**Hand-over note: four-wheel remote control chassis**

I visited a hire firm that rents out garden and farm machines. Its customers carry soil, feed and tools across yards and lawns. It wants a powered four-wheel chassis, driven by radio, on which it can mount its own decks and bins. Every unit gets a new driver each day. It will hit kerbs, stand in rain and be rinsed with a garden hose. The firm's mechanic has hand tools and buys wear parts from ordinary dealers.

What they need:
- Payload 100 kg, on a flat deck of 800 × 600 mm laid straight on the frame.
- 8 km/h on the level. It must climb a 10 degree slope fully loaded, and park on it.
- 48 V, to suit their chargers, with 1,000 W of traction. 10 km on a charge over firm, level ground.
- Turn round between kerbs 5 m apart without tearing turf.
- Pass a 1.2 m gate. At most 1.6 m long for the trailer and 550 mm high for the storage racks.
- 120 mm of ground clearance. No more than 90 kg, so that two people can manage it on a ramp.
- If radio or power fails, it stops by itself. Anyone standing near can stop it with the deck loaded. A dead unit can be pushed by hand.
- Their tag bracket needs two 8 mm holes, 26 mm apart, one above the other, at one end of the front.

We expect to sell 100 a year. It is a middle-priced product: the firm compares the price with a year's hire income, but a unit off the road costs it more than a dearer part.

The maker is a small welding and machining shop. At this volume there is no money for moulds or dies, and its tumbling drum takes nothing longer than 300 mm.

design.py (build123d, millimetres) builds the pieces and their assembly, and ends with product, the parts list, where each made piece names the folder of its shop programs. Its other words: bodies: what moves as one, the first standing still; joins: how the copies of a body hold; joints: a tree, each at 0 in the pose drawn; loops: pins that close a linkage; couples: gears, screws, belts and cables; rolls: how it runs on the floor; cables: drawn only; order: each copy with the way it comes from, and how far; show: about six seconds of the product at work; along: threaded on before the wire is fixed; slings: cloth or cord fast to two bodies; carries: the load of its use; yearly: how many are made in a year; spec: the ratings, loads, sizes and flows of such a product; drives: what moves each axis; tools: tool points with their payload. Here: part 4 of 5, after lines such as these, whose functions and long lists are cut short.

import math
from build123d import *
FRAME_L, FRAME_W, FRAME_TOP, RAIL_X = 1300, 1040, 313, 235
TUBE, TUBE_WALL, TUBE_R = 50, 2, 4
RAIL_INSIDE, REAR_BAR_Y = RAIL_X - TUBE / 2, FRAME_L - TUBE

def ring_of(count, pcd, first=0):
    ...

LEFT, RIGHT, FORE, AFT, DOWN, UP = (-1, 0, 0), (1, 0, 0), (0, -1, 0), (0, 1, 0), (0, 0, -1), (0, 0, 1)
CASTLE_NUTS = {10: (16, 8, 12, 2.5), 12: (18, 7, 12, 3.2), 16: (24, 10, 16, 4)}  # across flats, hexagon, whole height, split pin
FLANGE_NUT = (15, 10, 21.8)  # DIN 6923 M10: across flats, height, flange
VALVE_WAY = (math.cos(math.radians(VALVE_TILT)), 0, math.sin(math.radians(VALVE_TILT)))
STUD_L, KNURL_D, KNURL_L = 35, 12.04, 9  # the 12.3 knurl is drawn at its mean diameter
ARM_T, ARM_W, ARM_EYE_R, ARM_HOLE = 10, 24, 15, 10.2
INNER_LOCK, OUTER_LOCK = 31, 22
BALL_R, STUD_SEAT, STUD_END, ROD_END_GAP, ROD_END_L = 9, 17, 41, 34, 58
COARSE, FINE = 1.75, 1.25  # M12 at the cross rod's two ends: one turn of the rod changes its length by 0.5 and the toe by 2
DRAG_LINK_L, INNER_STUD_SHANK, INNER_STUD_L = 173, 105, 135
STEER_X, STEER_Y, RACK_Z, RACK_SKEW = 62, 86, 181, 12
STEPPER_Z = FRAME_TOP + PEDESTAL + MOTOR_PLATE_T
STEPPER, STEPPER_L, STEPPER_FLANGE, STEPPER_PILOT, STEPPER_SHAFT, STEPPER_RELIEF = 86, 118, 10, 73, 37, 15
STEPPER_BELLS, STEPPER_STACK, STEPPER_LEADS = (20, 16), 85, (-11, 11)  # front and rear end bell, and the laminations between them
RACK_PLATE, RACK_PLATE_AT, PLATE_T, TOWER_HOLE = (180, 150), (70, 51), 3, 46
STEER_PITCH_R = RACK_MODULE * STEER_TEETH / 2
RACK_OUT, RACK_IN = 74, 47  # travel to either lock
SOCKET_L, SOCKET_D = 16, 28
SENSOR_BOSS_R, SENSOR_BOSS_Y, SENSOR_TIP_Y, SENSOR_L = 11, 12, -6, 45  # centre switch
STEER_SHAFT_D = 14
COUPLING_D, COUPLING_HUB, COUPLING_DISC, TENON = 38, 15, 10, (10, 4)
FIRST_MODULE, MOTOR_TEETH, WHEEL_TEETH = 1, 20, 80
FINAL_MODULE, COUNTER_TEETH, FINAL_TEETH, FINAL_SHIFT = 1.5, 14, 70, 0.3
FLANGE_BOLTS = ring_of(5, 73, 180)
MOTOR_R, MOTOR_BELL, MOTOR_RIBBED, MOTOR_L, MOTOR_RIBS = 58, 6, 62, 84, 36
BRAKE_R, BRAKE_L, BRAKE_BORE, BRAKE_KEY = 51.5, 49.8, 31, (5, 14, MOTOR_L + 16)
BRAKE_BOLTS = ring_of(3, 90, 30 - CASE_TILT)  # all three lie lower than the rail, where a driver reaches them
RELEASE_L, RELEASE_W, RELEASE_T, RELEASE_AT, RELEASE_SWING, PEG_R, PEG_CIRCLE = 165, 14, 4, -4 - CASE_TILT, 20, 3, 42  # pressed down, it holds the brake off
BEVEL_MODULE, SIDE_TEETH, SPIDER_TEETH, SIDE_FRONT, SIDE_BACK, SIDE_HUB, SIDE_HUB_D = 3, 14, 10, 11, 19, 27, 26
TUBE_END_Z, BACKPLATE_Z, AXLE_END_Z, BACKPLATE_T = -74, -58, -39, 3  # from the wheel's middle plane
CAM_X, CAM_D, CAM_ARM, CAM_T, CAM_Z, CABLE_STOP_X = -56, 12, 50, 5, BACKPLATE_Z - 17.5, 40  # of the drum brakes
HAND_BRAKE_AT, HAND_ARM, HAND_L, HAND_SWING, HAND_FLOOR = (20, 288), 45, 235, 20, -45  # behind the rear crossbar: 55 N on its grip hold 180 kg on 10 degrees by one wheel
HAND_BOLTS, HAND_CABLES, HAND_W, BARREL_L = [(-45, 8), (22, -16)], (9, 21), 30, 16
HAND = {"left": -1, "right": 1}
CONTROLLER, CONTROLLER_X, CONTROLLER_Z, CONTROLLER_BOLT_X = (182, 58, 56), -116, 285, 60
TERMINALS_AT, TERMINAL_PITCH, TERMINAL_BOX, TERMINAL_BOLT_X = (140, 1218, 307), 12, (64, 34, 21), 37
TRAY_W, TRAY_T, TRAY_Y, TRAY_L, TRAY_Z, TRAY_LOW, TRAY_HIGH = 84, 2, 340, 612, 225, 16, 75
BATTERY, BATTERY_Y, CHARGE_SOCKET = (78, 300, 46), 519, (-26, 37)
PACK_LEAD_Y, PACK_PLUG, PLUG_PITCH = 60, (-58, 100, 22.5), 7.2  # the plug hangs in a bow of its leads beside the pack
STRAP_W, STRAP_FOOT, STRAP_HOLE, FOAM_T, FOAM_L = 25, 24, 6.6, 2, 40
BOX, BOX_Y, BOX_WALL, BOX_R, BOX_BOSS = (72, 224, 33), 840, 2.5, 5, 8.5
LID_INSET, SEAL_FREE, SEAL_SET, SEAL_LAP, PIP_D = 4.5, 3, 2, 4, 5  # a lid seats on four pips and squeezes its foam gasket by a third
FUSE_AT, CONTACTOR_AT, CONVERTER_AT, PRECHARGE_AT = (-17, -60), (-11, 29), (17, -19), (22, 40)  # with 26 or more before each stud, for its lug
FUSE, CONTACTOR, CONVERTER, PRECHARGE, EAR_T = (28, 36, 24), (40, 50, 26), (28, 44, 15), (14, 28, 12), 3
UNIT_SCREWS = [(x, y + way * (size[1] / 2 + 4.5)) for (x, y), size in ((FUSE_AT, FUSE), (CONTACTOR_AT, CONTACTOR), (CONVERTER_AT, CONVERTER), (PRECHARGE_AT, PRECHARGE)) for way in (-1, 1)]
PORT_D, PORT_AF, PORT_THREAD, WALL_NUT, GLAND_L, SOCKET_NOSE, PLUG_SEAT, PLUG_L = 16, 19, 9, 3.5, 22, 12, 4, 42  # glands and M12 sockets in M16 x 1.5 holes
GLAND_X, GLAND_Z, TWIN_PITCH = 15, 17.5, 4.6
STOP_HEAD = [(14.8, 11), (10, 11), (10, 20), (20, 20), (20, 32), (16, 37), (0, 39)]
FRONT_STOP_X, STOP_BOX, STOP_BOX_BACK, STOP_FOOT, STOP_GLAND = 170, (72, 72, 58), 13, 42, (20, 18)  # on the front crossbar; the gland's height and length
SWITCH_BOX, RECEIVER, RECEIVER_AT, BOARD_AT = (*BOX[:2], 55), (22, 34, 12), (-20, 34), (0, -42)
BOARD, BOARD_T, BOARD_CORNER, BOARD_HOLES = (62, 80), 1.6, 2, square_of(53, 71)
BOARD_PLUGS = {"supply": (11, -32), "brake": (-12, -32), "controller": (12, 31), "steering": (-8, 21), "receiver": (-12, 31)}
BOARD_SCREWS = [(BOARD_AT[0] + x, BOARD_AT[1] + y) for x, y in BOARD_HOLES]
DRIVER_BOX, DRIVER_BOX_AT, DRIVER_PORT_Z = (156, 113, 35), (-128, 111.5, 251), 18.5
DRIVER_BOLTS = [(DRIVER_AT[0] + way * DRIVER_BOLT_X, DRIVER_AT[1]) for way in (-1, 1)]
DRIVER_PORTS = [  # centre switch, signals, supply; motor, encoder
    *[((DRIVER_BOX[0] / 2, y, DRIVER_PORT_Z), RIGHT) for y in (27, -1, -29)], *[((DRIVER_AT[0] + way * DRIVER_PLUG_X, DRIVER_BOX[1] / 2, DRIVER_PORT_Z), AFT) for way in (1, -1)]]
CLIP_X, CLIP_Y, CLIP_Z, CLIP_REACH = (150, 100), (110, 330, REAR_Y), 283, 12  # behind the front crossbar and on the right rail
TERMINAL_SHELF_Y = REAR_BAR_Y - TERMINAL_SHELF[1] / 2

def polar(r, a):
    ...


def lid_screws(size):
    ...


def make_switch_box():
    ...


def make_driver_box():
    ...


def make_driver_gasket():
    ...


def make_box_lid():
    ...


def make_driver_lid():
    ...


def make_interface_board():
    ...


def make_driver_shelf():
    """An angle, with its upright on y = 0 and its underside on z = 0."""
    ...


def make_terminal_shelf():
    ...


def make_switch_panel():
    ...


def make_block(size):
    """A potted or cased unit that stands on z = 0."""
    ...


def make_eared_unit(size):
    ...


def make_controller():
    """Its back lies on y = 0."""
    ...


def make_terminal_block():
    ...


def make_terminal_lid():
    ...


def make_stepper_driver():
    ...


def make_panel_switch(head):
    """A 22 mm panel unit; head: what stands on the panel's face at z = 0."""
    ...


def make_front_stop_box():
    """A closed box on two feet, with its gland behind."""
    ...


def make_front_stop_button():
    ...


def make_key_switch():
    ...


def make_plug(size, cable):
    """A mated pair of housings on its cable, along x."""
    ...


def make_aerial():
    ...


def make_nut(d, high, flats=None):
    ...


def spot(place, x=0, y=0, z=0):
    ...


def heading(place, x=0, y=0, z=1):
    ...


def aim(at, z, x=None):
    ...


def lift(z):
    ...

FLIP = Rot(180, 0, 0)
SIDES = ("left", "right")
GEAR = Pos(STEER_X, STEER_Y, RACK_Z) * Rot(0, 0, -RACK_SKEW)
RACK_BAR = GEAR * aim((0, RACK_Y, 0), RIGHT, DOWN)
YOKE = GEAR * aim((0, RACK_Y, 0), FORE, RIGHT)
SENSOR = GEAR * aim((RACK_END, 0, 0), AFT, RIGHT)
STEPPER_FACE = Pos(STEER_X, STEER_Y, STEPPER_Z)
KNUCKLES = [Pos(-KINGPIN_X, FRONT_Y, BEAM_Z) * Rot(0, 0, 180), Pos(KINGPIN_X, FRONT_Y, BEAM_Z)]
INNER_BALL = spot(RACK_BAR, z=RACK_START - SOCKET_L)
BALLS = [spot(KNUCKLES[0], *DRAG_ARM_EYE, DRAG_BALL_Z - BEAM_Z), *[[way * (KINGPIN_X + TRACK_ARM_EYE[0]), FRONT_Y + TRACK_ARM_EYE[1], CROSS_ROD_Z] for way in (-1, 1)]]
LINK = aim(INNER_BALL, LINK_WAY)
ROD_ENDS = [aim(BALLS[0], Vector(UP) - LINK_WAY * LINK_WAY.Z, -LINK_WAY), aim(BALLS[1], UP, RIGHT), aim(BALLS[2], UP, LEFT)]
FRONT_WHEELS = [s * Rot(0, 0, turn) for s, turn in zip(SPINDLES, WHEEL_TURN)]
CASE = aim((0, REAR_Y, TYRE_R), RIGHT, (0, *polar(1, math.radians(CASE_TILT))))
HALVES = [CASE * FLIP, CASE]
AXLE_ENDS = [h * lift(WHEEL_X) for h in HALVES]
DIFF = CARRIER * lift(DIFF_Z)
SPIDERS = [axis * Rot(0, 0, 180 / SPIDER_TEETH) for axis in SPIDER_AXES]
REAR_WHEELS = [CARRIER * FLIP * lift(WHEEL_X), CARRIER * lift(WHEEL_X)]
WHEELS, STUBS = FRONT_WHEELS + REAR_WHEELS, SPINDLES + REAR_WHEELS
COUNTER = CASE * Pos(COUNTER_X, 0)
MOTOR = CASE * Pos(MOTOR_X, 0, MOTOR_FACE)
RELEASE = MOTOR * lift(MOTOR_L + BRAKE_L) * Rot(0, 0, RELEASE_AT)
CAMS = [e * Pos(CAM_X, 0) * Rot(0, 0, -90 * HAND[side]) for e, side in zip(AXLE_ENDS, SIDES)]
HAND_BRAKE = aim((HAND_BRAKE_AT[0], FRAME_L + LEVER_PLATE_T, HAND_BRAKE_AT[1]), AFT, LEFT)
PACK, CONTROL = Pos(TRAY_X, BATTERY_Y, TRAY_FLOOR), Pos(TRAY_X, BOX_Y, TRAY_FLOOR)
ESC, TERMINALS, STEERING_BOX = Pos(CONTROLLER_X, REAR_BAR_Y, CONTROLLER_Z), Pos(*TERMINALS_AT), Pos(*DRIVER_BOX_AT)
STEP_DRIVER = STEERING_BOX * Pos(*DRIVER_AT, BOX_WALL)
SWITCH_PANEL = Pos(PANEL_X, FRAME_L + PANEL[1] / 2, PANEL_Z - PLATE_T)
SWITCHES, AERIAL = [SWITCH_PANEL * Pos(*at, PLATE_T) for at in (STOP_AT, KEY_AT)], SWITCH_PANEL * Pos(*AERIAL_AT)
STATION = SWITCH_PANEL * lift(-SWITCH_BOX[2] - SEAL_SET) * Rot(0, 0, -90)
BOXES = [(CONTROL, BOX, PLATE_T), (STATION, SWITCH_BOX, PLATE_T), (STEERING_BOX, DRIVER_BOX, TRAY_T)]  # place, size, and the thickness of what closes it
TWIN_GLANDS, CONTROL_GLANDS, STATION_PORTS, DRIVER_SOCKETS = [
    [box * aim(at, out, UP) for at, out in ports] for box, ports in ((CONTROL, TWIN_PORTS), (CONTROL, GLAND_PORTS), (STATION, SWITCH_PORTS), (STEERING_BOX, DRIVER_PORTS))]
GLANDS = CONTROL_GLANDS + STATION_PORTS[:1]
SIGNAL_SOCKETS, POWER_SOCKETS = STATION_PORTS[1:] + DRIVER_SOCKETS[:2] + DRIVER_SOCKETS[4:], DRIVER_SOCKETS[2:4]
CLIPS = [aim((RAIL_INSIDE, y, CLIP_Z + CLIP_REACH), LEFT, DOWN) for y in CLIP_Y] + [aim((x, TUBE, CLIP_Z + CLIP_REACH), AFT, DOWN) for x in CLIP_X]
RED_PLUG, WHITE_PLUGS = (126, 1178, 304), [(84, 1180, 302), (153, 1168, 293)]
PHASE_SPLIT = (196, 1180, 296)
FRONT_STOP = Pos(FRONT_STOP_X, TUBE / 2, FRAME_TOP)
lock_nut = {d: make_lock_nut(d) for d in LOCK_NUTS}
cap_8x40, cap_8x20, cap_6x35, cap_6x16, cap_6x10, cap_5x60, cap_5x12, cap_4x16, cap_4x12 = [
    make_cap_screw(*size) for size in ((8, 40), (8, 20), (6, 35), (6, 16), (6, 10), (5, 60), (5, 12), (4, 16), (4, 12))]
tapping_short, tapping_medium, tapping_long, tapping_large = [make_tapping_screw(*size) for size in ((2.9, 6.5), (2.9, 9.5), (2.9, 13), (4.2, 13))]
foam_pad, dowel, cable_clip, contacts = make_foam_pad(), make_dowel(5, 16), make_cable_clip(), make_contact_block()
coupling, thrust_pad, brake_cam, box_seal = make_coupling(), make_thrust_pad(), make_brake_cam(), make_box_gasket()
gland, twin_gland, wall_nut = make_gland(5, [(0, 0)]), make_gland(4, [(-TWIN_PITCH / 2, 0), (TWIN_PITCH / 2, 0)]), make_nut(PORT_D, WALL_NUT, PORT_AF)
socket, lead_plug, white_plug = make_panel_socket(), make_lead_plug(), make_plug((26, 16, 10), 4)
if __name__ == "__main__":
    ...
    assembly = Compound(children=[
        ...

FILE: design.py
        CONTROL * Pos(*PRECHARGE_AT, BOX_BOSS) * make_eared_unit(PRECHARGE),  # Precharge resistor-1
        *[CONTROL * Pos(x, y, BOX_BOSS + EAR_T) * tapping_medium for x, y in UNIT_SCREWS],  # Unit screw
        CONTROL * lift(BOX[2] + SEAL_SET) * make_box_lid(),  # Box lid-1
        STATION * make_switch_box(),  # Switch box-1
        STATION * Pos(*RECEIVER_AT, BOX_WALL) * make_block(RECEIVER),  # Receiver-1
        STATION * Pos(*BOARD_AT, BOX_BOSS) * make_interface_board(),  # Interface board-1
        *[STATION * Pos(x, y, BOX_BOSS + BOARD_T) * tapping_short for x, y in BOARD_SCREWS],  # Board screw
        Pos(DRIVER_BOX_AT[0], TUBE, DRIVER_BOX_AT[2] - TRAY_T) * make_driver_shelf(),  # Driver shelf-1
        STEERING_BOX * make_driver_box(),  # Driver box-1
        STEP_DRIVER * make_stepper_driver(),  # Stepper driver-1
        *[STEERING_BOX * Pos(x, y, BOX_WALL + 4) * cap_4x16 for x, y in DRIVER_BOLTS],  # Driver screw
        *[STEERING_BOX * Pos(x, y, -TRAY_T) * FLIP * lock_nut[4] for x, y in DRIVER_BOLTS],  # Driver nut
        STEERING_BOX * lift(DRIVER_BOX[2] + SEAL_SET) * make_driver_lid(),  # Driver lid-1
        *[box * lift(size[2] + SEAL_SET - SEAL_FREE) * box_seal for box, size, _ in BOXES[:2]],  # Box gasket
        STEERING_BOX * lift(DRIVER_BOX[2] + SEAL_SET - SEAL_FREE) * make_driver_gasket(),  # Driver gasket-1
        *[box * Pos(x, y, size[2] + SEAL_SET + t) * tapping_long for box, size, t in BOXES for x, y in lid_screws(size)],  # Lid screw
        *[p * twin_gland for p in TWIN_GLANDS],  # Twin gland
        *[p * gland for p in GLANDS],  # Cable gland
        *[p * socket for p in SIGNAL_SOCKETS],  # Signal socket
        *[p * socket for p in POWER_SOCKETS],  # Power socket
        *[p * lift(-BOX_WALL) * FLIP * wall_nut for p in TWIN_GLANDS + GLANDS + SIGNAL_SOCKETS + POWER_SOCKETS],  # Wall nut
        *[p * lift(PLUG_SEAT) * lead_plug for p in SIGNAL_SOCKETS],  # Lead plug
        *[p * lift(PLUG_SEAT) * lead_plug for p in POWER_SOCKETS],  # Power plug
        ESC * make_controller(),  # Traction controller-1
        *[ESC * aim((way * CONTROLLER_BOLT_X, TUBE_WALL, 0), AFT) * cap_5x12 for way in (-1, 1)],  # Controller screw
        Pos(TERMINALS_AT[0], TERMINAL_SHELF_Y, TERMINALS_AT[2] - PLATE_T) * make_terminal_shelf(),  # Terminal shelf-1
        TERMINALS * make_terminal_block(),  # Terminal block-1
        TERMINALS * lift(TERMINAL_BOX[2] - 3) * make_terminal_lid(),  # Terminal lid-1
        *[TERMINALS * Pos(way * TERMINAL_BOLT_X, 0, 3) * cap_4x12 for way in (-1, 1)],  # Terminal screw
        *[TERMINALS * Pos(way * TERMINAL_BOLT_X, 0, -PLATE_T) * FLIP * lock_nut[4] for way in (-1, 1)],  # Terminal nut
        Pos(*RED_PLUG) * make_plug((24, 14, 12), 2),  # Enable plug-1
        *[Pos(*p) * white_plug for p in WHITE_PLUGS],  # Signal plug
        SWITCH_PANEL * make_switch_panel(),  # Switch panel-1
        SWITCHES[0] * make_panel_switch(STOP_HEAD),  # Stop button-1
        SWITCHES[1] * make_key_switch(),  # Key switch-1
        *[s * lift(-PLATE_T) * contacts for s in SWITCHES],  # Contact block
        AERIAL * lift(PLATE_T) * make_aerial(),  # Aerial-1
        AERIAL * FLIP * make_nut(6, 3),  # Aerial nut-1
        FRONT_STOP * make_front_stop_box(),  # Front stop box-1
        FRONT_STOP * Pos(0, STOP_BOX_BACK, STOP_BOX[2]) * make_front_stop_button(),  # Front stop button-1
        *[FRONT_STOP * Pos(way * STOP_FOOT, 0, 3) * tapping_large for way in (-1, 1)],  # Front stop screw
        *[c * cable_clip for c in CLIPS],  # Cable clip
        *[c * lift(2) * tapping_large for c in CLIPS],  # Clip screw
    ])


# ================================================================ product
def n(piece, *numbers):
    return [f"{piece}-{k}" for k in numbers or (1,)]


def run(piece, count, first=1):
    return n(piece, *range(first, first + count))


def ones(*pieces):
    return [f"{p}-1" for p in pieces]


def made(name, material, finish, folder=None):
    return {name: {"folder": folder or name.lower().replace(" ", "_").replace("-", "_"), "material": material, "finish": finish}}


def unit(name, bought, finish, material, grams, *threads, **more):
    return {name: {"bought": bought, "finish": finish, "material": material, "grams": grams, **({"threads": list(threads)} if threads else {}), **more}}


def standard(bought, *names, **more):
    return {name: {"bought": bought, **more} for name in names}


def thread(male, d, pitch, start, end):
    return {"male": male, "d": d, "pitch": pitch, "from": list(start), "to": list(end)}


def on_z(male, d, pitch, low, high, at=(0, 0)):
    return thread(male, d, pitch, (*at, low), (*at, high))


def rod_end_unit(housing, stud, bought, pitch):
    return {**unit(housing, bought, YELLOW_ZINC, "steel", 120, thread(True, 12, pitch, (23, 0, 0), (ROD_END_L, 0, 0))),
            **unit(stud, bought, YELLOW_ZINC, "steel", 50, on_z(True, 10, 1.5, STUD_SEAT + ARM_T - 2, STUD_END))}


def put(copies, way=None, travel=30, **more):
    return {"put": [copies] if isinstance(copies, str) else copies, **({"from": list(way), "travel": travel} if way else {}), **more}


def each(copies, way, travel):
    return [put(c, way, travel) for c in copies]


def group(name, steps, way, travel):
    return [{"group": name, "steps": steps}, put("@" + name, way, travel)]


def back(way):
    return [-v for v in way]


def scaled(way, far):
    return [round(v * far, 3) for v in way]


def bearing(name, k=1):
    return n(f"{name} bearing inner ring", k) + n(f"{name} bearing outer ring", k)


def cable(d, finish, *points, ends=("frame", "frame")):
    """points: places, or (place, direction) where the direction is given; ends: the bodies that hold the first and the last."""
    places = [Vector(*(p[0] if len(p) == 2 else p)) for p in points]
    legs = [(b - a).normalized() for a, b in zip(places, places[1:])]
    ways = [Vector(*p[1]) if len(p) == 2 else legs[max(k - 1, 0)] + legs[min(k, len(legs) - 1)] for k, p in enumerate(points)]
    bodies = [ends[0], *["frame"] * (len(points) - 2), ends[1]]
    return {"d": d, "finish": finish, "through": [[body, [round(v, 2) for v in p], [round(v, 3) for v in w.normalized()]] for body, p, w in zip(bodies, places, ways)]}


def backward(*points):
    return [(p[0], back(p[1])) if len(p) == 2 else p for p in reversed(points)]


def within(place):
    """Gives a cable's points in the coordinates of that place."""
    return lambda x, y, z, way=None: (spot(place, x, y, z), heading(place, *way)) if way else spot(place, x, y, z)


in_box, in_station, in_driver_box, by_pack = within(CONTROL), within(STATION), within(STEERING_BOX), within(PACK)


def on_board(plug):
    x, y = BOARD_PLUGS[plug]
    return in_station(BOARD_AT[0] + x, BOARD_AT[1] + y, BOX_BOSS + BOARD_T + 7, DOWN)


def out_of_gland(gland, above=0):
    return [within(gland)(above, 0, z, UP) for z in (-PORT_THREAD, GLAND_L)]


def from_socket(socket):
    return within(socket)(0, 0, -PORT_THREAD, DOWN)


def from_plug(socket):
    return within(socket)(0, 0, PLUG_SEAT + PLUG_L, UP)


def to_plug(socket):
    return backward(from_plug(socket))[0]


def from_stepper(k):
    return within(STEPPER_FACE)(STEPPER_LEADS[k], STEPPER / 2 + 3, STEPPER_L - STEPPER_BELLS[1] / 2, AFT)


def brake_cable(k, *points):
    """The wire from the hand lever to a brake's cam, and its sheath from stop to stop."""
    lever, plate, below = within(HAND_BRAKE), within(AXLE_ENDS[k]), -HAND[SIDES[k]] * CAM_ARM
    sheath = [lever(HAND_ARM, HAND_FLOOR - BARREL_L, HAND_CABLES[k], FORE), *points, plate(CABLE_STOP_X, below, CAM_Z, LEFT)]
    return [cable(6, RUBBER, *sheath),
            cable(2, STEEL, lever(HAND_ARM, -8, HAND_CABLES[k], FORE), *sheath, plate(CAM_X + 7, below, CAM_Z, LEFT), ends=("hand brake lever", f"{SIDES[k]} brake cam"))]


def on_stud(k, side, z=12):
    """Arriving at a terminal's stud from the front (-1) or the back (1)."""
    return [(spot(TERMINALS, (k - 2) * TERMINAL_PITCH, side * y, z), (0, -side, 0)) for y in (TERMINAL_BOX[1] / 2, 2.5)]


def from_controller(y, z):
    return spot(ESC, CONTROLLER[0] / 2 + 12, y - CONTROLLER[1] / 2, z + 2), RIGHT


def through_plug(at, way):
    return [((at[0] + way[0] * x, *at[1:]), way) for x in (-13, 13)]


def along_rail(z):
    """Forward over the battery, and through the clips."""
    return [((RAIL_INSIDE - 7.5, y, CLIP_Z + z), FORE) for y in (BATTERY_Y + BATTERY[1] / 2 - 30, *reversed(CLIP_Y[:2]))]


def along_crossbar(z):
    return [((x, TUBE + 7.5, CLIP_Z + z), LEFT) for x in CLIP_X]


def in_rear_clip(k):
    """The k-th of the four cables that it grips."""
    x, z = ring_of(4, 7.2, 45)[k]
    return (RAIL_INSIDE - 7.5 + x, CLIP_Y[2], CLIP_Z + z), AFT


def rod_end_steps(k):
    shank_way = heading(ROD_ENDS[k - 1], 1, 0, 0)
    housing, stud, nut = [f"{p}-{k}" if k < 3 else f"Fine {p.lower()}-1" for p in ("Rod end", "Ball stud", "Rod nut")]
    return group(f"rod end {k}", [put([housing, stud]), put(nut, shank_way, 35)], back(shank_way), 30)


def stub_steps(k, out):
    return [put(n("Axle washer", k), out, 30), put(n("Axle nut", k), out, 30), put(n("Axle split pin", k), heading(STUBS[k - 1], 1, 0, 0), 35)]


def knuckle_steps(k, out):
    welded = [put(n("Knuckle block", k)), put(n("Spindle", k), out, 10), put(n("Track arm", k), AFT, 10), *[put("Drag arm-1", FORE, 10)] * (k == 1)]
    hub = [put(n("Front hub", k)), put(bearing("Wheel", 2 * k - 1), back(out), 20), put(n("Spacer", k), out, 35), put(bearing("Wheel", 2 * k), out, 20), put(run("Wheel stud", 4, 4 * k - 3), back(out), 40)]
    return [
        *group(f"knuckle {k}", [*welded, put(n("Kingpin bush", 2 * k - 1), UP, 20), put(n("Kingpin bush", 2 * k), DOWN, 20)], out, 110),
        put(n("Kingpin shim", 2 * k - 1, 2 * k), out, 40), put(n("Kingpin", k), DOWN, 125), put(n("Kingpin washer", k), UP, 25), put(n("Kingpin nut", k), UP, 25), put(n("Kingpin split pin", k), out, 30),
        *group(f"hub {k}", hub, out, 75), *stub_steps(k, out)]


def axle_side_steps(k, out):
    tube = [put(n("Axle tube", k)), put(n("Tube flange", k), back(out), 15), put(n("Axle end", k), out, 15), put(n("Saddle cheek", 2 * k - 1, 2 * k), UP, 25), put(n("Saddle plate", k), UP, 10)]
    return [
        put(n("Axle seal", k), out, 15), *group(f"tube {k}", tube, out, 10),
        *[put(n("Flange screw", 5 * k - 4 + j), path=[scaled(out, 24), heading(HALVES[k - 1], 3 * x, 3 * y, 0)]) for j, (x, y) in enumerate(FLANGE_BOLTS)],
        *group(f"half shaft {k}", [put(f"{SIDES[k - 1].title()} half shaft-1"), put(bearing("Wheel", 4 + k), out, 90)], out, 480),
        put(n("Axle circlip", k), out, 75), put(n("Drum brake", k) + n("Brake cam", k), out, 115), put(run("Backplate bolt", 4, 4 * k - 3), out, 45), put(n("Spacer", 2 + k), out, 75),
        put(n("Drum key", k), heading(REAR_WHEELS[k - 1], 1, 0, 0), 10),
        *group(f"drum {k}", [put(n("Drum", k)), put(run("Wheel stud", 4, 4 * k + 5), back(out), 80)], out, 85), *stub_steps(2 + k, out)]


def wheel_steps(k):
    out = heading(WHEELS[k - 1])
    wheel = [put(n("Rim", k)), put(n("Valve", k), heading(WHEELS[k - 1], *back(VALVE_WAY)), 70), put(n("Tyre", k), out, 90), put(n("Hub cap", k), out, 15)]
    return [*group(f"wheel {k}", wheel, out, 80), put(run("Wheel nut", 4, 4 * k - 3), out, 30)]


def port_steps(*ports):
    """ports: a gland or socket, the number of its nut, and its place."""
    return [step for copy, nut, place in ports for step in (put(copy, heading(place), 15), put(n("Wall nut", nut), back(heading(place)), 8))]


def lid_steps(name, lid, gasket, first_screw):
    return [*group(name, [put(lid), put(gasket, DOWN, 10)], UP, 60), put(run("Lid screw", 4, first_screw), UP, 20)]


def wheel_body(k):
    return [*n("Rim", k), *n("Tyre", k), *n("Valve", k), *n("Hub cap", k), *run("Wheel stud", 4, 4 * k - 3), *run("Wheel nut", 4, 4 * k - 3)]


def stub_body(k):
    return [*n("Spacer", k), *n("Axle washer", k), *n("Axle nut", k), *n("Axle split pin", k)]


def knuckle_body(k, studs):
    return [*n("Knuckle block", k), *n("Spindle", k), *n("Track arm", k), *n("Kingpin bush", 2 * k - 1, 2 * k), *n("Wheel bearing inner ring", 2 * k - 1, 2 * k), *stub_body(k),
            *n("Ball stud nut", *studs), *n("Ball stud split pin", *studs)]


def hinge(name, on, moves, at, axis, **more):
    return {"name": name, "type": "hinge", "on": on, "moves": moves, "at": list(at), "axis": list(axis), **more}


def joined(how, *pairs):
    return [[a, b, how] for a, b in pairs]


S235, S355, CRMO, CASE_STEEL, A356 = "mild steel S235", "structural steel S355", "alloy steel 42CrMo4", "case-hardening steel 16MnCr5", "aluminium A356"
ZINC, BLACK, CHARCOAL, STEEL, RUBBER, YELLOW_ZINC = "zinc steel", "black paint", "#35373b paint", "steel", "black rubber", "#b5ac92 zinc"
RACK_WAY, RACK_BACK, YOKE_WAY, SENSOR_WAY, LINK_OUT = heading(RACK_BAR), back(heading(RACK_BAR)), heading(YOKE), heading(SENSOR), heading(LINK)
RACK_RATIO = -math.radians(STEER_PITCH_R)  # mm toward the left wheel for each degree of the pinion
GEAR_RATIO = WHEEL_TEETH / MOTOR_TEETH * FINAL_TEETH / COUNTER_TEETH
TRACTION_MOTOR = "brushless axle motor 48 V 1000 W, 4 N m, 2400 rpm, Hall sensors, three-ear flange with shaft seal, hardened pinion shaft of 20 teeth module 1, rear shaft for a brake"
STEERING_MOTOR = "NEMA stepper motor 34, closed loop, 86 x 118, keyed shaft 14, 8.5 N m, 6 A, 1000-line encoder in its rear end bell"
PARKING_BRAKE = "spring-applied brake 10 N m, 24 V 25 W, bore 14, 103 x 49.8, flange, closed, with a latching hand release and its switch"
DRUM_BRAKE, HAND_BRAKE_UNIT = "drum brake 130, backplate with shoes, return springs, cam and lever", "ratchet hand brake lever for two cables, with adjusters"
ROD_END, FINE_ROD_END = "tie rod end, M12 shank, M10 ball stud", "tie rod end, M12 x 1.25 shank, M10 ball stud"
INNER_JOINT = "axial ball joint (inner tie rod) M12 x 135"
TERMINAL_UNIT = "five-way junction box with lid, M5 studs, 60 V 60 A"
FRONT_STOP_UNIT = "emergency stop button in its own box, IP66, 40 mm head, twist release, contact 60 V 3 A, with cable gland and two feet"
PORT_STUD, SOCKET_THREAD, PLUG_THREAD = on_z(True, PORT_D, 1.5, -PORT_THREAD, 0), on_z(False, 12, 1, PLUG_SEAT, SOCKET_NOSE), on_z(True, 12, 1, 0, SOCKET_NOSE - PLUG_SEAT)

product = {
    "name": "Four-wheel radio-controlled chassis",
    "yearly": 100,
    "pieces": {
        **made("Front crossbar", S235, ZINC), **made("Rear crossbar", S235, ZINC), **made("Left rail", S235, ZINC), **made("Right rail", S235, ZINC),
        **made("Pedestal", S235, BLACK), **made("Motor plate", S235, BLACK), **made("Rack bracket", S235, BLACK), **made("Rack plate", S235, BLACK), **made("Gusset", S235, BLACK),
        **made("Bumper", S235, BLACK), **made("Bumper arm", S235, BLACK),
        **made("Axle pad", S235, BLACK), **made("Saddle plate", S235, BLACK, "axle_pad"), **made("Saddle cheek", S235, BLACK),
        **made("Axle post", S235, ZINC), **made("Front beam", S235, BLACK), **made("Fork", S235, BLACK),
        **made("Knuckle block", S355, BLACK), **made("Spindle", S355, BLACK), **made("Track arm", S355, BLACK), **made("Drag arm", S355, BLACK),
        **made("Kingpin", CRMO, "blackened steel"), **made("Front hub", "ductile iron", BLACK), **made("Spacer", "steel C45", "blackened steel"), **made("Rim", A356, "aluminium"),
        **made("Cross rod", S235, YELLOW_ZINC), **made("Drag link", S235, YELLOW_ZINC),
        **made("Rack housing", A356, CHARCOAL), **made("Rack", "steel C45", STEEL), **made("Steering pinion", CASE_STEEL, STEEL),
        **made("Yoke", "acetal (POM)", "white plastic"), **made("Yoke spring", "spring steel", STEEL), **made("Yoke cover", S235, BLACK),
        **made("Left gearcase", A356, CHARCOAL), **made("Right gearcase", A356, CHARCOAL), **made("Gasket", "rubber NBR", RUBBER),
        **made("Countershaft", CASE_STEEL, STEEL), **made("Counter wheel", CASE_STEEL, STEEL), **made("Final gear", CASE_STEEL, STEEL),
        **made("Differential cup", "steel C45", STEEL), **made("Cross pin", CASE_STEEL, STEEL), **made("Thrust pad", "phosphor bronze", "bronze"), **made("Left half shaft", CRMO, STEEL), **made("Right half shaft", CRMO, STEEL),
        **made("Tube flange", S355, BLACK), **made("Axle tube", S235, BLACK), **made("Axle end", S355, BLACK), **made("Drum", "ductile iron", BLACK),
        **made("Tray", S235, ZINC), **made("Hold-down", S235, ZINC), **made("Foam pad", "foam", "black foam"),
        **made("Control box", "PA12", "dark grey plastic"), **made("Switch box", "PA12", "dark grey plastic"), **made("Driver box", "PA12", "dark grey plastic"), **made("Interface board", "FR4", "green plastic"),
        **made("Box lid", S235, ZINC), **made("Driver lid", S235, ZINC), **made("Box gasket", "foam", "black foam"), **made("Driver gasket", "foam", "black foam"),  # closed-cell EPDM
        **made("Driver shelf", S235, ZINC), **made("Terminal shelf", S235, ZINC), **made("Switch panel", S235, ZINC), **made("Lever plate", S235, ZINC),
        **unit("Tyre", "tubeless scooter tyre 3.00-10, 160 kg", RUBBER, "rubber NR", 2300),
        **unit("Valve", "snap-in tyre valve 8.3", RUBBER, "rubber EPDM", 8),
        **unit("Hub cap", "push-in wheel centre cap 58", "chrome", "ABS", 18),
        **unit("Kingpin bush", "flanged sintered bush 16 x 22 x 16, flange 28 x 3", "bronze", "sintered bronze", 24),
        **unit("Rack bush", "plastic plain bush 20 x 23 x 20", "white plastic", "acetal (POM)", 3),
        **unit("Coupling", "Oldham coupling hub 38, bore 14 with keyway and set screw hole, 28 N m", "aluminium", "aluminium", 42, thread(False, 6, 1, (0, -COUPLING_D / 2, COUPLING_HUB / 2), (0, -STEER_SHAFT_D / 2, COUPLING_HUB / 2))),
        **unit("Coupling disc", "Oldham coupling disc 38, 28 N m", "black plastic", "acetal (POM)", 10),
        **unit("Kingpin shim", "shim ring DIN 988 16 x 22 x 0.5", STEEL, "spring steel", 0.7), **unit("Thrust washer", "bronze thrust washer 26 x 37 x 1 with oil pockets", "bronze", "phosphor bronze", 4.8),
        **unit("Pinion bush", "wrapped composite bush 12 x 14 x 12", "bronze", "steel with bronze and PTFE lining", 4),
        **rod_end_unit("Rod end", "Ball stud", ROD_END, COARSE), **rod_end_unit("Fine rod end", "Fine ball stud", FINE_ROD_END, FINE),

        **unit("Inner joint socket", INNER_JOINT, STEEL, "steel", 100, on_z(True, 12, 1.75, SOCKET_L, 2 * SOCKET_L)),
        **unit("Inner joint stud", INNER_JOINT, STEEL, "steel", 155, on_z(True, 12, 1.75, INNER_STUD_SHANK, INNER_STUD_L)),
        **unit("Bellows", "steering rack bellows 30 / 14 x 180, vented", RUBBER, "rubber CR", 85),
        **unit("End cap", "steering rack end boot 36", RUBBER, "rubber CR", 14),
        **unit("Bellows clip", "worm-drive hose clip 25-40", "blackened steel", "steel", 16), **unit("End cap clip", "worm-drive hose clip 32-50", "blackened steel", "steel", 18),
        **unit("Link clip", "spring band hose clip 18", "blackened steel", "spring steel", 3),
        **unit("Pinion seal", "rotary shaft seal 15 x 32 x 7, type A, nbr", RUBBER, "rubber", 8), **unit("Axle seal", "rotary shaft seal 20 x 35 x 7, type A, nbr", RUBBER, "rubber", 10),
        **unit("Pinion circlip", "shaft circlip DIN 471 15 x 1", "blackened steel", "spring steel", 0.7, flexible=True),
        **unit("Tower circlip", "bore circlip DIN 472 32 x 1.2", "blackened steel", "spring steel", 2.2, flexible=True), **unit("Axle circlip", "bore circlip DIN 472 47 x 1.75", "blackened steel", "spring steel", 6.7, flexible=True),
        **unit("Coupling key", "parallel key DIN 6885 A 5 x 5 x 20", STEEL, "steel C45", 3.7), **unit("Brake key", "parallel key DIN 6885 A 5 x 5 x 14", STEEL, "steel C45", 2.5),
        **unit("Counter key", "parallel key DIN 6885 A 5 x 5 x 10", STEEL, "steel C45", 1.8), **unit("Drum key", "parallel key DIN 6885 A 6 x 6 x 25", STEEL, "steel C45", 6.7),
        **unit("Ball stud nut", "castle nut DIN 935 M10", YELLOW_ZINC, "steel", 12, on_z(False, 10, 1.5, 0, CASTLE_NUTS[10][1])),
        **unit("Kingpin nut", "thin castle nut DIN 979 M12", "blackened steel", "steel", 14, on_z(False, 12, 1.75, 0, CASTLE_NUTS[12][1])),
        **unit("Axle nut", "thin castle nut DIN 979 M16 x 1.5", ZINC, "steel", 30, on_z(False, 16, 1.5, 0, CASTLE_NUTS[16][1])),
        **unit("Ball stud split pin", "opened split pin ISO1234 2.5 x 25", ZINC, "mild steel", 0.9, set=True), **unit("Kingpin split pin", "opened split pin ISO1234 3.2 x 28", ZINC, "mild steel", 1.8, set=True), **unit("Axle split pin", "opened split pin ISO1234 4 x 36", ZINC, "mild steel", 3.6, set=True),
        **unit("Breather", "gearbox breather plug M10 x 1", ZINC, "steel", 12, on_z(True, 10, 1, -8, 0)), **unit("Drain plug", "screw plug DIN910 M10x1", ZINC, "steel", 12, on_z(True, 10, 1, -8, 0)),
        **unit("Plug washer", "flat sealing ring DIN 7603 10 x 14 x 1, copper, for M10", "copper", "copper", 0.6), **standard("ORING 50x2", "Motor seal"),
        **unit("Side gear", "forged differential side gear, 14 teeth, module 3, 18 splines", STEEL, "case-hardened steel", 71), **unit("Spider gear", "forged differential pinion, 10 teeth, module 3, flat back", STEEL, "case-hardened steel", 34),
        **unit("Drum brake", DRUM_BRAKE, BLACK, "steel", 650), **unit("Brake cam", DRUM_BRAKE, ZINC, "steel", 95),
        **unit("Hand brake", HAND_BRAKE_UNIT, BLACK, "steel", 270), **unit("Hand brake lever", HAND_BRAKE_UNIT, BLACK, "steel pressing with a plastic grip", 280),
        **unit("Steering motor", STEERING_MOTOR, BLACK, "laminated steel", 3750), **unit("Steering motor shaft", STEERING_MOTOR, STEEL, "stainless steel 303", 75),
        **unit("Traction motor", TRACTION_MOTOR, "aluminium", "aluminium and laminated steel", 2900, *[on_z(False, 5, 0.8, MOTOR_L - 13, MOTOR_L, p) for p in BRAKE_BOLTS]),
        **unit("Traction motor rotor", TRACTION_MOTOR, STEEL, "steel and magnets", 1400),
        **unit("Parking brake", PARKING_BRAKE, "dark grey paint", S235, 1650), **unit("Parking brake disc", PARKING_BRAKE, STEEL, "steel hub, disc with linings", 150), **unit("Release lever", PARKING_BRAKE, "red paint", "steel", 220),
        **unit("Traction controller", "brushless motor controller 48 V 1000 W, 40 A peak, finned case", "aluminium", "aluminium", 680, *[thread(False, 5, 0.8, (way * CONTROLLER_BOLT_X, 0, 0), (way * CONTROLLER_BOLT_X, -13, 0)) for way in (-1, 1)]),
        **unit("Stepper driver", "closed-loop stepper driver, 24 to 80 V, 7 A peak, encoder input and alarm output", "black plastic", "aluminium and plastic", 280),
        **unit("Battery", "sealed lithium battery pack 48 V 10 Ah, IP65, with protection board and thermistor, 45 A peak, charging socket", "black plastic", "lithium cells in a plastic case", 2200),
        **unit("Fuse block", "fuse block 58 V with 40 A, 10 A and 2 A fuses and a negative stud", "black plastic", "PA6", 40),
        **unit("Contactor", "sealed DC contactor 200 V 50 A with magnetic blow-out and auxiliary contact, coil 24 V 0.2 A", "black plastic", "PA6, ceramic and copper", 140),
        **unit("Precharge resistor", "aluminium-housed resistor 47 ohm 25 W with series diode and thermal fuse", "aluminium", "aluminium", 16),
        **unit("Converter", "DC converter 48 V to 24 V 2 A, potted", "black plastic", "resin", 45),
        **unit("Receiver", "radio receiver 2.4 GHz, 5 V, with failsafe and aerial socket", "black plastic", "ABS", 8),
        **unit("Aerial", "sealed stub aerial 2.4 GHz with M6 stud and lead", "black plastic", "ABS", 7, on_z(True, 6, 1, -10, 0)),
        **unit("Centre switch", "inductive proximity switch M12 x 1, 24 V, NPN, 4 mm", "chrome", "brass", 25, on_z(True, 12, 1, 0, SENSOR_L - 5)),
        **unit("Terminal block", TERMINAL_UNIT, "yellow plastic", "PA6", 55), **unit("Terminal lid", TERMINAL_UNIT, "black plastic", "PA6", 7),
        **unit("Enable plug", "keyed inline connector, 1 way, 60 V", "red plastic", "PA6", 4), **unit("Signal plug", "keyed inline connector, 6 ways", "white plastic", "PA6", 5),
        **unit("Battery plug", "keyed connector pair XT60, 30 A, 60 A peak", "yellow plastic", "PA6", 7),
        **unit("Stop button", "emergency stop button 22 mm, 40 mm head, twist release", "red plastic", "PA6", 28, on_z(True, 22, 1.5, -15, 0)),
        **unit("Front stop box", FRONT_STOP_UNIT, "yellow plastic", "PA6", 120), **unit("Front stop button", FRONT_STOP_UNIT, "red plastic", "PA6", 25),
        **unit("Key switch", "panel key switch 22 mm with its key, 2 positions, maintained", "chrome", "PA6 and brass", 36, on_z(True, 22, 1.5, -15, 0)),
        **unit("Contact block", "switch contact block 60 V 3 A with 22 mm fixing ring", "grey plastic", "PA6", 22, on_z(False, 22, 1.5, -15, 0)),
        **unit("Cable gland", "cable gland M16 x 1.5, IP68", "black plastic", "PA6", 7, PORT_STUD), **unit("Twin gland", "cable gland M16 x 1.5, IP68, insert for two 4 mm leads", "black plastic", "PA6", 7, PORT_STUD),
        **unit("Wall nut", "gland lock nut M16 x 1.5", "chrome", "brass", 3, on_z(False, PORT_D, 1.5, 0, WALL_NUT)),
        **unit("Signal socket", "M12 panel socket, IP67, 3 to 8 ways (60 V up to 5 ways, 30 V above), no two on a box keyed alike", "chrome", "brass and PA6", 16, PORT_STUD, SOCKET_THREAD), **unit("Lead plug", "moulded M12 plug, IP67, keyed for its socket", "black plastic", "PVC and brass", 14, PLUG_THREAD),
        **unit("Power socket", "M12 power panel socket, IP67, 63 V 12 A, L or T keyed", "chrome", "brass and PA6", 16, PORT_STUD, SOCKET_THREAD), **unit("Power plug", "moulded M12 power plug, IP67, 63 V 12 A, L or T keyed", "black plastic", "PVC and brass", 14, PLUG_THREAD),
        **unit("Cable clip", "nylon P-clip 12", "black plastic", "PA6", 1),
        **standard("BEARING 6204", "Wheel bearing inner ring", "Wheel bearing outer ring"), **standard("BEARING 6005", "Carrier bearing inner ring", "Carrier bearing outer ring"),  # the 6204s are sealed (2RS), the others open
        **standard("BEARING 6201", "Counter bearing inner ring", "Counter bearing outer ring"), **standard("BEARING 6002", "Pinion bearing inner ring", "Pinion bearing outer ring"),
        **unit("Wheel stud", "knurled wheel stud M10 x 35, class 10.9", YELLOW_ZINC, "steel", 30, on_z(True, 10, 1.5, -STUD_L, -KNURL_L)),
        **unit("Wheel nut", "serrated flange nut M10, class 8, zinc plated, DIN 6923", ZINC, "steel", 13, on_z(False, 10, 1.5, 0, FLANGE_NUT[1])),
        **standard("ISO7089 M16", "Axle washer"), **standard("ISO7089 M12", "Kingpin washer"), **standard("ISO4035 M12", "Rod nut"), **standard("ISO4035 M12x1.25", "Fine rod nut"),
        **standard("ISO4035 M12x1", "Centre switch nut"), **standard("ISO4035 M6", "Adjuster nut", "Aerial nut"),
        **standard("ISO4762 M8x40", "Rack bolt", finish="blackened steel"), **standard("ISO4017 M8x25", "Saddle bolt", finish="blackened steel"), **standard("ISO7040 M8", "Rack nut", "Saddle nut", finish="blackened steel"),
        **standard("ISO4017 M6x16", "Yoke cover bolt", finish=YELLOW_ZINC), **standard("ISO4017 M6x10", "Backplate bolt"), **standard("ISO4017 M6x16", "Hold-down bolt"), **standard("ISO7040 M6", "Hold-down nut"),
        **standard("ISO4026 M6x25", "Yoke adjuster"), **standard("ISO4026 M6x12", "Coupling screw"),
        **standard("ISO4762 M8x20", "Flange screw"), **standard("ISO4762 M6x35", "Case screw"), **standard("ISO4762 M6x10", "Hand brake screw"), **standard("ISO4762 M6x16", "Steering motor screw", "Traction motor screw"),
        **standard("ISO4762 M5x12", "Controller screw"), **standard("ISO4762 M5x60", "Parking brake screw"), **standard("ISO4762 M4x12", "Box screw", "Terminal screw"), **standard("ISO10511 M4", "Box nut", "Driver nut", "Terminal nut"),
        **standard("ISO4762 M4x16", "Driver screw"), **standard("ISO10642 M5x25", "Carrier screw"), **standard("ISO2338 5x16", "Case dowel"), **standard("ISO2338 4x30", "Lock pin"),
        **standard("TAPPING 2.9x6.5", "Board screw"), **standard("TAPPING 2.9x9.5", "Unit screw"), **standard("TAPPING 2.9x13", "Lid screw"), **standard("TAPPING 4.2x13", "Clip screw", "Front stop screw"),
    },
    "bodies": {
        "frame": ones("Front crossbar"),
        "steering pinion": [*ones("Steering pinion", "Pinion bearing inner ring", "Pinion circlip", "Coupling disc", "Steering motor shaft"), *run("Coupling", 2), *run("Coupling key", 2), *run("Coupling screw", 2)],
        "rack": ones("Rack", "Inner joint socket"),
        "drag link": [*ones("Drag link", "Inner joint stud", "Rod end", "Link clip"), *n("Rod nut", 1, 3)],
        "left knuckle": [*knuckle_body(1, (1, 2)), *run("Ball stud", 2), "Drag arm-1"],
        "right knuckle": [*knuckle_body(2, (3,)), "Fine ball stud-1"],
        "cross rod": [*ones("Cross rod", "Fine rod end", "Fine rod nut"), "Rod end-2", "Rod nut-2"],
        **{f"{side} front wheel": [*wheel_body(k), *n("Front hub", k), *n("Wheel bearing outer ring", 2 * k - 1, 2 * k)] for k, side in enumerate(SIDES, 1)},
        "rotor": ones("Traction motor rotor", "Parking brake disc", "Brake key"),
        "release lever": ["Release lever-1"], "hand brake lever": ["Hand brake lever-1"], **{f"{side} brake cam": n("Brake cam", k) for k, side in enumerate(SIDES, 1)},
        "countershaft": [*ones("Countershaft", "Counter wheel", "Counter key"), *run("Counter bearing inner ring", 2)],
        "carrier": [*ones("Final gear", "Differential cup", "Cross pin", "Lock pin"), *run("Carrier screw", 8), *run("Carrier bearing inner ring", 2), *run("Thrust pad", 2), *run("Thrust washer", 2)],
        "first spider": ["Spider gear-1"], "second spider": ["Spider gear-2"],
        **{f"{side} rear wheel": [*wheel_body(2 + k), *stub_body(2 + k), f"{side.title()} half shaft-1", *n("Side gear", k), *n("Drum", k), *n("Drum key", k), *n("Wheel bearing inner ring", 4 + k)] for k, side in enumerate(SIDES, 1)},
    },
    "joins": [
        # Screws without a lock nut, split pin or serration (coupling, carrier, case, flanges, backplates, motors, brake, yoke cover, controller, hand brake) take medium threadlocker.
        # MIG fillets; their beads aren't drawn
        *joined("weld", *[(f"{bar} crossbar-1", f"{side} rail-1") for bar in ("Front", "Rear") for side in ("Left", "Right")],
                ones("Pedestal", "Front crossbar"), ones("Motor plate", "Pedestal"), ones("Rack bracket", "Front crossbar"), ones("Rack plate", "Rack bracket"), ones("Gusset", "Rack bracket"), ones("Gusset", "Rack plate"),
                *[(f"Bumper arm-{k}", piece) for piece in ones("Bumper", "Front crossbar") for k in (1, 2)],
                ones("Tray", "Right rail"), ones("Driver shelf", "Front crossbar"), ones("Terminal shelf", "Rear crossbar"), ones("Switch panel", "Rear crossbar"), ones("Lever plate", "Rear crossbar"), ones("Drag arm", "Knuckle block"),
                *[(f"{piece}-{k}", f"{side.title()} rail-1") for piece in ("Axle pad", "Axle post") for k, side in enumerate(SIDES, 1)],
                *[(f"{piece}-{k}", "Front beam-1") for piece in ("Axle post", "Fork") for k in (1, 2)],
                *[(f"{a}-{k}", f"{b}-{k}") for a, b in (("Spindle", "Knuckle block"), ("Track arm", "Knuckle block"), ("Tube flange", "Axle tube"), ("Axle end", "Axle tube")) for k in (1, 2)],
                *[(f"Saddle cheek-{k}", f"{piece}-{(k + 1) // 2}") for piece in ("Axle tube", "Saddle plate") for k in (1, 2, 3, 4)]),
        # bushes, shaft seals and dowels are drawn at their nominal size, without the oversize that they are sold with
        *joined("press", *[(f"Kingpin bush-{k}", f"Knuckle block-{(k + 1) // 2}") for k in (1, 2, 3, 4)], *[(f"Wheel bearing outer ring-{k}", f"Front hub-{(k + 1) // 2}") for k in (1, 2, 3, 4)],
                *[(f"Tyre-{k}", f"Rim-{k}") for k in (1, 2, 3, 4)], *[(stud, hub) for k, hub in enumerate(run("Front hub", 2) + run("Drum", 2)) for stud in run("Wheel stud", 4, 4 * k + 1)],
                ones("Rack bush", "Rack housing"), ones("Pinion bush", "Rack housing"), ones("Pinion seal", "Rack housing"), ones("Counter wheel", "Countershaft"), ones("Lock pin", "Differential cup"),
                *[(f"Axle seal-{k}", f"{side.title()} gearcase-1") for k, side in enumerate(SIDES, 1)], *[(f"Case dowel-{k}", "Right gearcase-1") for k in (1, 2)],
                *[(hub, f"{side.title()} half shaft-1") for k, side in enumerate(SIDES, 1) for hub in n("Drum", k) + n("Wheel bearing inner ring", 4 + k)],
                *[(f"Counter bearing inner ring-{k}", "Countershaft-1") for k in (1, 2)], ones("Carrier bearing inner ring", "Differential cup"), ("Carrier bearing inner ring-2", "Final gear-1")),
        *joined("snap", ones("Pinion circlip", "Steering pinion"), ones("Tower circlip", "Rack housing"), *[(f"Axle circlip-{k}", f"Axle end-{k}") for k in (1, 2)],
                *[(f"{piece}-{k}", f"Rim-{k}") for piece in ("Valve", "Hub cap") for k in (1, 2, 3, 4)]),
        *joined("clamp", ones("Bellows clip", "Bellows"), ones("End cap clip", "End cap")),
        *joined("press", ones("Bellows", "Rack housing"), ones("End cap", "Rack housing")),  # rubber cuffs, stretched on and then squeezed by their clips
        *joined("glue", *[(pad, "Hold-down-1") for pad in run("Foam pad", 3)], *[(pad, "Tray-1") for pad in run("Foam pad", 2, 4)], ones("Receiver", "Switch box"),  # self-adhesive foam, and tape
                ones("Box gasket", "Box lid"), ("Box gasket-2", "Switch panel-1"), ones("Driver gasket", "Driver lid")),
    ],
    "joints": [
        # the steering's range is the controller's; just beyond it each track arm meets its fork
        hinge("steering", "frame", "steering pinion", spot(GEAR), UP, range=[round(RACK_OUT / RACK_RATIO), round(-RACK_IN / RACK_RATIO)]),
        {"name": "rack", "type": "slide", "on": "frame", "moves": "rack", "at": spot(RACK_BAR), "axis": RACK_BACK, "range": [-RACK_IN - 0.5, RACK_OUT + 0.5]},
        {"name": "inner joint", "type": "ball", "on": "rack", "moves": "drag link", "at": INNER_BALL, "axis": LINK_OUT, "range": [-15, 15]},
        hinge("left kingpin", "frame", "left knuckle", spot(KNUCKLES[0]), UP, range=[-INNER_LOCK, OUTER_LOCK]),
        hinge("right kingpin", "frame", "right knuckle", spot(KNUCKLES[1]), UP, range=[-OUTER_LOCK, INNER_LOCK]),
        hinge("cross rod", "left knuckle", "cross rod", BALLS[1], UP),
        *[hinge(f"{side} front wheel", f"{side} knuckle", f"{side} front wheel", spot(w), RIGHT) for side, w in zip(SIDES, FRONT_WHEELS)],
        hinge("traction", "frame", "carrier", spot(CASE), RIGHT), hinge("countershaft", "frame", "countershaft", spot(COUNTER), RIGHT), hinge("rotor", "frame", "rotor", spot(MOTOR), RIGHT),
        hinge("differential", "carrier", "left rear wheel", spot(DIFF, z=-SIDE_BACK), RIGHT), hinge("right side gear", "carrier", "right rear wheel", spot(DIFF, z=SIDE_BACK), RIGHT),
        *[hinge(name, "carrier", name, spot(p, z=SIDE_BACK), heading(p)) for name, p in zip(("first spider", "second spider"), SPIDERS)],
        hinge("brake release", "frame", "release lever", spot(RELEASE), LEFT, range=[0, RELEASE_SWING], holds_by=ones("Release lever", "Parking brake")),
        hinge("hand brake", "frame", "hand brake lever", spot(HAND_BRAKE, z=HAND_W / 2), AFT, range=[0, HAND_SWING], holds_by=ones("Hand brake lever", "Hand brake")),
        *[hinge(f"{side} brake cam", "frame", f"{side} brake cam", spot(c, z=BACKPLATE_Z), RIGHT, range=[0, HAND_SWING * HAND_ARM / CAM_ARM]) for side, c in zip(SIDES, CAMS)],
    ],
    "loops": [{"type": "ball", "between": ["drag link", "left knuckle"], "at": BALLS[0], "axis": UP}, {"type": "ball", "between": ["cross rod", "right knuckle"], "at": BALLS[2], "axis": UP}],
    "couples": [
        {"follows": "rack", "drive": "steering", "ratio": RACK_RATIO, "between": ones("Rack", "Steering pinion")},
        {"follows": "countershaft", "drive": "traction", "ratio": -FINAL_TEETH / COUNTER_TEETH, "between": ones("Countershaft", "Final gear")},
        {"follows": "rotor", "drive": "countershaft", "ratio": -WHEEL_TEETH / MOTOR_TEETH, "between": ones("Traction motor rotor", "Counter wheel")},
        *[{"follows": name, "drive": "differential", "ratio": SIDE_TEETH / SPIDER_TEETH, "between": [f"Spider gear-{k}", "Side gear-1"]} for k, name in enumerate(("first spider", "second spider"), 1)],
        {"follows": "right side gear", "drive": "first spider", "ratio": -SPIDER_TEETH / SIDE_TEETH, "between": ["Side gear-2", "Spider gear-1"]},
        *[{"follows": f"{side} brake cam", "drive": "hand brake", "ratio": HAND_ARM / CAM_ARM, "cable": True} for side in SIDES],
    ],
    "slings": [["Bellows-1", "frame", "drag link"]],  # a rubber bellows, clipped at both ends, that never comes taut
    "rolls": {"along": FORE, "wheels": [["left front wheel", "Tyre-1"], ["right front wheel", "Tyre-2"], ["traction", "Tyre-3"], ["traction", "Tyre-4"]], "driven_by": "traction"},
    "drives": [
        {"joint": "steering", "by": ones("Steering motor", "Steering motor shaft"), "rated": 4.25, "peak": 7, "speed": 270, "brake": False},  # the driver gives 5 of the motor's 6 A
        {"joint": "traction", "by": ones("Traction motor", "Traction motor rotor"), "rated": round(4 * GEAR_RATIO * 0.96), "peak": 140, "speed": 2400 * 6 / GEAR_RATIO, "brake": True},  # 10 degrees loaded ask 77; the brake holds 200
    ],
    "tools": [{"on": "Left rail-1", "at": [0, FRAME_L / 2, FRAME_TOP], "payload_kg": 100}],  # on the buyer's deck, across both rails
    "carries": [{"on": ones("Left rail", "Right rail"), "newtons": 1000}],
    # 48 V, pack, 45 A peak: plug, 40 A fuse, contactor, 4 mm2 pair to the junction box, traction controller (40 A), three 4 mm2 phases and a Hall cable to the traction motor.
    # 48 V behind the contactor, 10 A fuse: stepper driver (7 A peak), four 0.75 mm2 leads to the steering motor and six from its encoder.
    #   A blow that turns the rack is counted by the encoder and driven back; a lasting error raises the alarm, and the board stops the vehicle.
    # 48 V before the contactor, 2 A fuse, front stop button, rear stop button, key switch, 1.3 A at most: the converter, the precharge resistor and the traction controller's enable lead.
    #   Any of the three takes the 24 V from the contactor's coil and the parking brake, whatever the processor does; the precharge diode keeps a coasting motor from feeding this line back.
    #   47 ohm charge the drives' 2000 uF in 0.5 s. The board closes the contactor within 4 V of the pack (24 A), and never drives if the auxiliary contact shows it welded.
    # 24 V, converter, 2 A: interface board, which switches the parking brake (1.04 A) and the contactor (0.2 A), and reads the centre switch and the brake release's switch.
    # 5 V, interface board, 0.5 A: its processor, whose watchdog drops contactor and brake, and the receiver; throttle, reverse and brake go to the traction controller,
    #   step, direction and enable to the stepper driver.
    "cables": [
        # pack to fuse block, in a slack bow
        *[cable(4, colour, *[by_pack(x, y, PACK_PLUG[2] + way * PLUG_PITCH / 2, to) for x, y, to in (
            (-(BATTERY[0] + FOAM_T) / 2, PACK_LEAD_Y, LEFT), (PACK_PLUG[0], PACK_LEAD_Y + 20, AFT), (PACK_PLUG[0], PACK_PLUG[1] + 38, AFT))],
            *backward(*out_of_gland(TWIN_GLANDS[0], way * TWIN_PITCH / 2)), in_box(-16 + 5 * way, -78, GLAND_Z + 3 * way, AFT)) for colour, way in (("red plastic", 1), ("black plastic", -1))],
        # 40 A fuse to contactor, and contactor to 10 A fuse; plus and minus to the junction box
        cable(4, "red plastic", in_box(-25, -42, 22, AFT), in_box(-25, 4, 22, AFT)), cable(3, "red plastic", in_box(-16, 4, 26, FORE), in_box(-16, -42, 26, FORE)),
        cable(4, "red plastic", in_box(-18, 54, 24, AFT), *out_of_gland(TWIN_GLANDS[1], TWIN_PITCH / 2), (168, 998, 274), in_rear_clip(0), (198, 1090, 304), (176, 1150, 319), (130, 1176, 320), *on_stud(0, -1, 14.5)),
        cable(4, "black plastic", in_box(-7, -42, 27, AFT), in_box(-7, -28, 27, AFT), in_box(12, 4, 27, AFT), in_box(12, 52, 27, AFT), *out_of_gland(TWIN_GLANDS[1], -TWIN_PITCH / 2), (171, 1003, 269), in_rear_clip(1),
              (193, 1090, 299), (178, 1158, 313), (140, 1180, 316), *on_stud(1, -1, 14.5)),
        # seven cores from gland to gland, control box to switch box: to and from the switches, 24 V, ground, the contactor's coil, its auxiliary contact, and the drives' voltage
        # the first of them comes from the 2 A fuse by way of the front stop button
        cable(2, "red plastic", in_box(-3, -50, 28, RIGHT), in_box(GLAND_X, -86, GLAND_Z, FORE)),
        cable(2, "red plastic", in_box(GLAND_X, -86, GLAND_Z, AFT), in_box(27, -26, 29, AFT), in_box(27, 56, 28, AFT), in_box(GLAND_X, 88, GLAND_Z, AFT)),
        cable(3, RUBBER, in_box(25, 3, 14, AFT), in_box(22, 24, 24, AFT), in_box(21, 56, 24, AFT), in_box(GLAND_X, 88, GLAND_Z, AFT)),
        cable(2, "blue plastic", in_box(22, 54, 16, AFT), in_box(GLAND_X, 88, GLAND_Z, AFT)), cable(3, RUBBER, in_box(2, 54, 12, AFT), in_box(GLAND_X, 88, GLAND_Z, AFT)),
        cable(2, "red plastic", in_box(15, 34, 14, LEFT), in_box(9, 34, 14, LEFT)), cable(2, "black plastic", in_box(7, -41, 14, FORE), in_box(-3, -50, 14, LEFT)),
        cable(5, RUBBER, in_box(GLAND_X, 88, GLAND_Z, AFT), *out_of_gland(GLANDS[1]), (183, 999, 263), in_rear_clip(2), (200, 1085, 277), (201, 1128, 263), (206.5, 1178, 257), ((206, 1300, 255.5), AFT), *backward(*out_of_gland(GLANDS[2]))),
        # in the switch box: stop button and key switch in series, the enable lead, the gland and the sockets to the board, receiver and aerial
        cable(2, "red plastic", from_socket(STATION_PORTS[0]), in_station(0, -60, 34), in_station(-13, 0, 36, AFT), in_station(-13, 69, 28, AFT)),
        cable(2, "red plastic", in_station(6, 69, 22, FORE), in_station(6, 37, 22, FORE)),
        *[cable(2, "blue plastic", in_station(26, 7, z, FORE), in_station(27, -70, z + 4, FORE), *backward(from_socket(STATION_PORTS[k]))) for k, z in ((0, 20), (2, 30))],
        *[cable(2.5, RUBBER, from_socket(s), in_station(BOARD_PLUGS[plug][0], BOARD_AT[1] + BOARD_PLUGS[plug][1] - reach, z, AFT), on_board(plug))
          for s, plug, reach, z in zip(STATION_PORTS, ("supply", "brake", "controller", "steering"), (9, 9, 18, 18), (24, 24, 34, 34))],
        cable(2.5, RUBBER, in_station(-20, 17, 10, FORE), in_station(-14, -2, 24, FORE), on_board("receiver")),
        cable(1.5, "grey plastic", (spot(AERIAL, z=PLATE_T - 10), DOWN), in_station(-22, 22, 32), in_station(-20, 40, BOX_WALL + RECEIVER[2], DOWN)),
        # the front stop button's two cores, which leave the driver's four-core supply cable in a glue-lined sleeve
        cable(4, RUBBER, ((RAIL_INSIDE - 7.5, CLIP_Y[1], CLIP_Z - 3), FORE), (194, 290, 281), (188, 150, 286),
              within(FRONT_STOP)(0, STOP_BOX_BACK + STOP_BOX[1] / 2 + STOP_GLAND[1], STOP_GLAND[0], FORE)),
        # to the driver box: supply, signals, centre switch, the steering motor's windings and its encoder
        cable(5, RUBBER, in_box(-3, -66, 18, RIGHT), in_box(GLAND_X, -86, GLAND_Z, FORE), *out_of_gland(GLANDS[0]), ((187, 689, 262), (1, -1, 4)), ((199, 667, 280), (1, -3, 0)), *along_rail(-3), *along_crossbar(-3), ((44, TUBE + 7.5, CLIP_Z - 3), LEFT), to_plug(DRIVER_SOCKETS[2])),
        cable(5, RUBBER, from_plug(STATION_PORTS[3]), (199, 1336, 272), (196, 1295, 251), (213, 1178, 251), (206.8, 1128, 263), (206, 1085, 277), *backward(in_rear_clip(3)), *along_rail(3), *along_crossbar(3),
              ((60, TUBE + 7.5, CLIP_Z + 3), LEFT), (30, 84, 280), to_plug(DRIVER_SOCKETS[1])),
        cable(4, RUBBER, within(SENSOR)(0, 0, SENSOR_TIP_Y + SENSOR_L, UP), (150, 136, 183), (112, 150, 196), (62, 150, 240), to_plug(DRIVER_SOCKETS[0])),
        cable(6, RUBBER, from_stepper(1), ((STEER_X + 2, STEER_Y + 70, STEPPER_Z + 76), DOWN), (30, 166, 335), (-18, 204, 278), ((-80, 244, 264), LEFT), to_plug(DRIVER_SOCKETS[3])),
        cable(4, RUBBER, from_stepper(0), ((STEER_X - 20, STEER_Y + 66, STEPPER_Z + 78), DOWN), (14, 162, 335), (-22, 212, 270), ((-80, 252, 259), LEFT), ((-134, 250, 262), LEFT), to_plug(DRIVER_SOCKETS[4])),
        cable(3, RUBBER, from_socket(DRIVER_SOCKETS[2]), in_driver_box(55, -13, 12, AFT), in_driver_box(55, 26, 11, AFT), in_driver_box(39, 43, 13, LEFT), in_driver_box(27, 31, 16, FORE)),
        cable(3, RUBBER, from_socket(DRIVER_SOCKETS[1]), in_driver_box(52, 18, 28), in_driver_box(34, 41, 30, LEFT), in_driver_box(-6, 43, 27, LEFT), in_driver_box(-21, 31, 20, FORE)),
        cable(2.5, RUBBER, from_socket(DRIVER_SOCKETS[0]), in_driver_box(57, 13, DRIVER_PORT_Z, FORE), *backward(from_socket(DRIVER_SOCKETS[1]))),
        *[cable(3, RUBBER, from_socket(s), in_driver_box(at[0] - 3, 31, DRIVER_PORT_Z, FORE)) for s, (at, _) in zip(DRIVER_SOCKETS[3:], DRIVER_PORTS[3:])],
        # switch box to the traction controller (five cores on a 60 V socket: ground, throttle, reverse, brake, enable), and to the parking brake and its release switch
        cable(4, RUBBER, from_plug(STATION_PORTS[2]), (204, 1316, 272), ((198, 1290, 258), FORE), ((192, 1248, 258), FORE), (187, 1196, 282), *through_plug(WHITE_PLUGS[1], LEFT),
              (100, 1167, 299), (66, 1168, 296), (40, 1192, 292), (from_controller(-10, -4)[0], LEFT)),
        cable(4, RUBBER, from_plug(STATION_PORTS[1]), (198, 1322, 245), (204, 1250, 241), (209, 1178, 240), (205, 1110, 228), ((182, 1071, 220), LEFT), within(MOTOR)(-BRAKE_R, 0, MOTOR_L + 34, RIGHT)),
        # traction controller's plus, minus and phases; its enable lead, which leaves the signal cable; Hall cable
        *[cable(4, colour, from_controller(y, z), (40, 1217 + 4.5 * k, top), ((102 + 10.5 * k, 1248 + 4.5 * k, 319), RIGHT), *on_stud(k, 1)) for k, (colour, y, z, top) in enumerate((("red plastic", -4, 5, 308), ("black plastic", 0, -2, 302), ("yellow plastic", 3, 5, 316), ("green plastic", 7, -2, 310), ("blue plastic", 10, 5, 320)))],
        cable(2, "red plastic", from_controller(-11, 3), (50, 1196, 310), (88, 1180, 313), *through_plug(RED_PLUG, RIGHT), (172, 1181, 297), (187, 1196, 282)),
        cable(4, "blue plastic", (spot(MOTOR, *polar(MOTOR_R - 2.5, math.radians(40)), 72), heading(MOTOR, *polar(1, math.radians(40)), 0)), *through_plug(WHITE_PLUGS[0], LEFT), (40, 1200, 298), (from_controller(-6, -6)[0], LEFT)),
        # the motor's three phases, in one sheath as far as the junction box
        cable(10, RUBBER, (spot(MOTOR, *polar(MOTOR_R - 2.5, math.radians(215)), 70), heading(MOTOR, *polar(1, math.radians(215)), 0)), (123, 1084, 163), (155, 1101, 140), (188, 1156, 172), (197, 1178, 236), (PHASE_SPLIT, UP)),
        *[cable(4, colour, (spot(Pos(*PHASE_SPLIT), *tail), UP), (176 + 2 * k, 1179 + tail[1], top), *on_stud(k, -1)) for k, colour, tail, top in ((2, "yellow plastic", (1, -2.3), 324), (3, "green plastic", (-2.5, 0), 320), (4, "blue plastic", (1, 2.3), 316))],
        # the hand brake's two cables
        *brake_cable(0, (-85, 1300, 172), (-300, 1240, 170), (-400, 1160, 184)), *brake_cable(1, (40, 1324, 170), (200, 1305, 165), (385, 1190, 183)),
    ],
    "order": [
        put("Front crossbar-1"), put(ones("Left rail", "Right rail"), AFT, 20), put("Rear crossbar-1", AFT, 20),
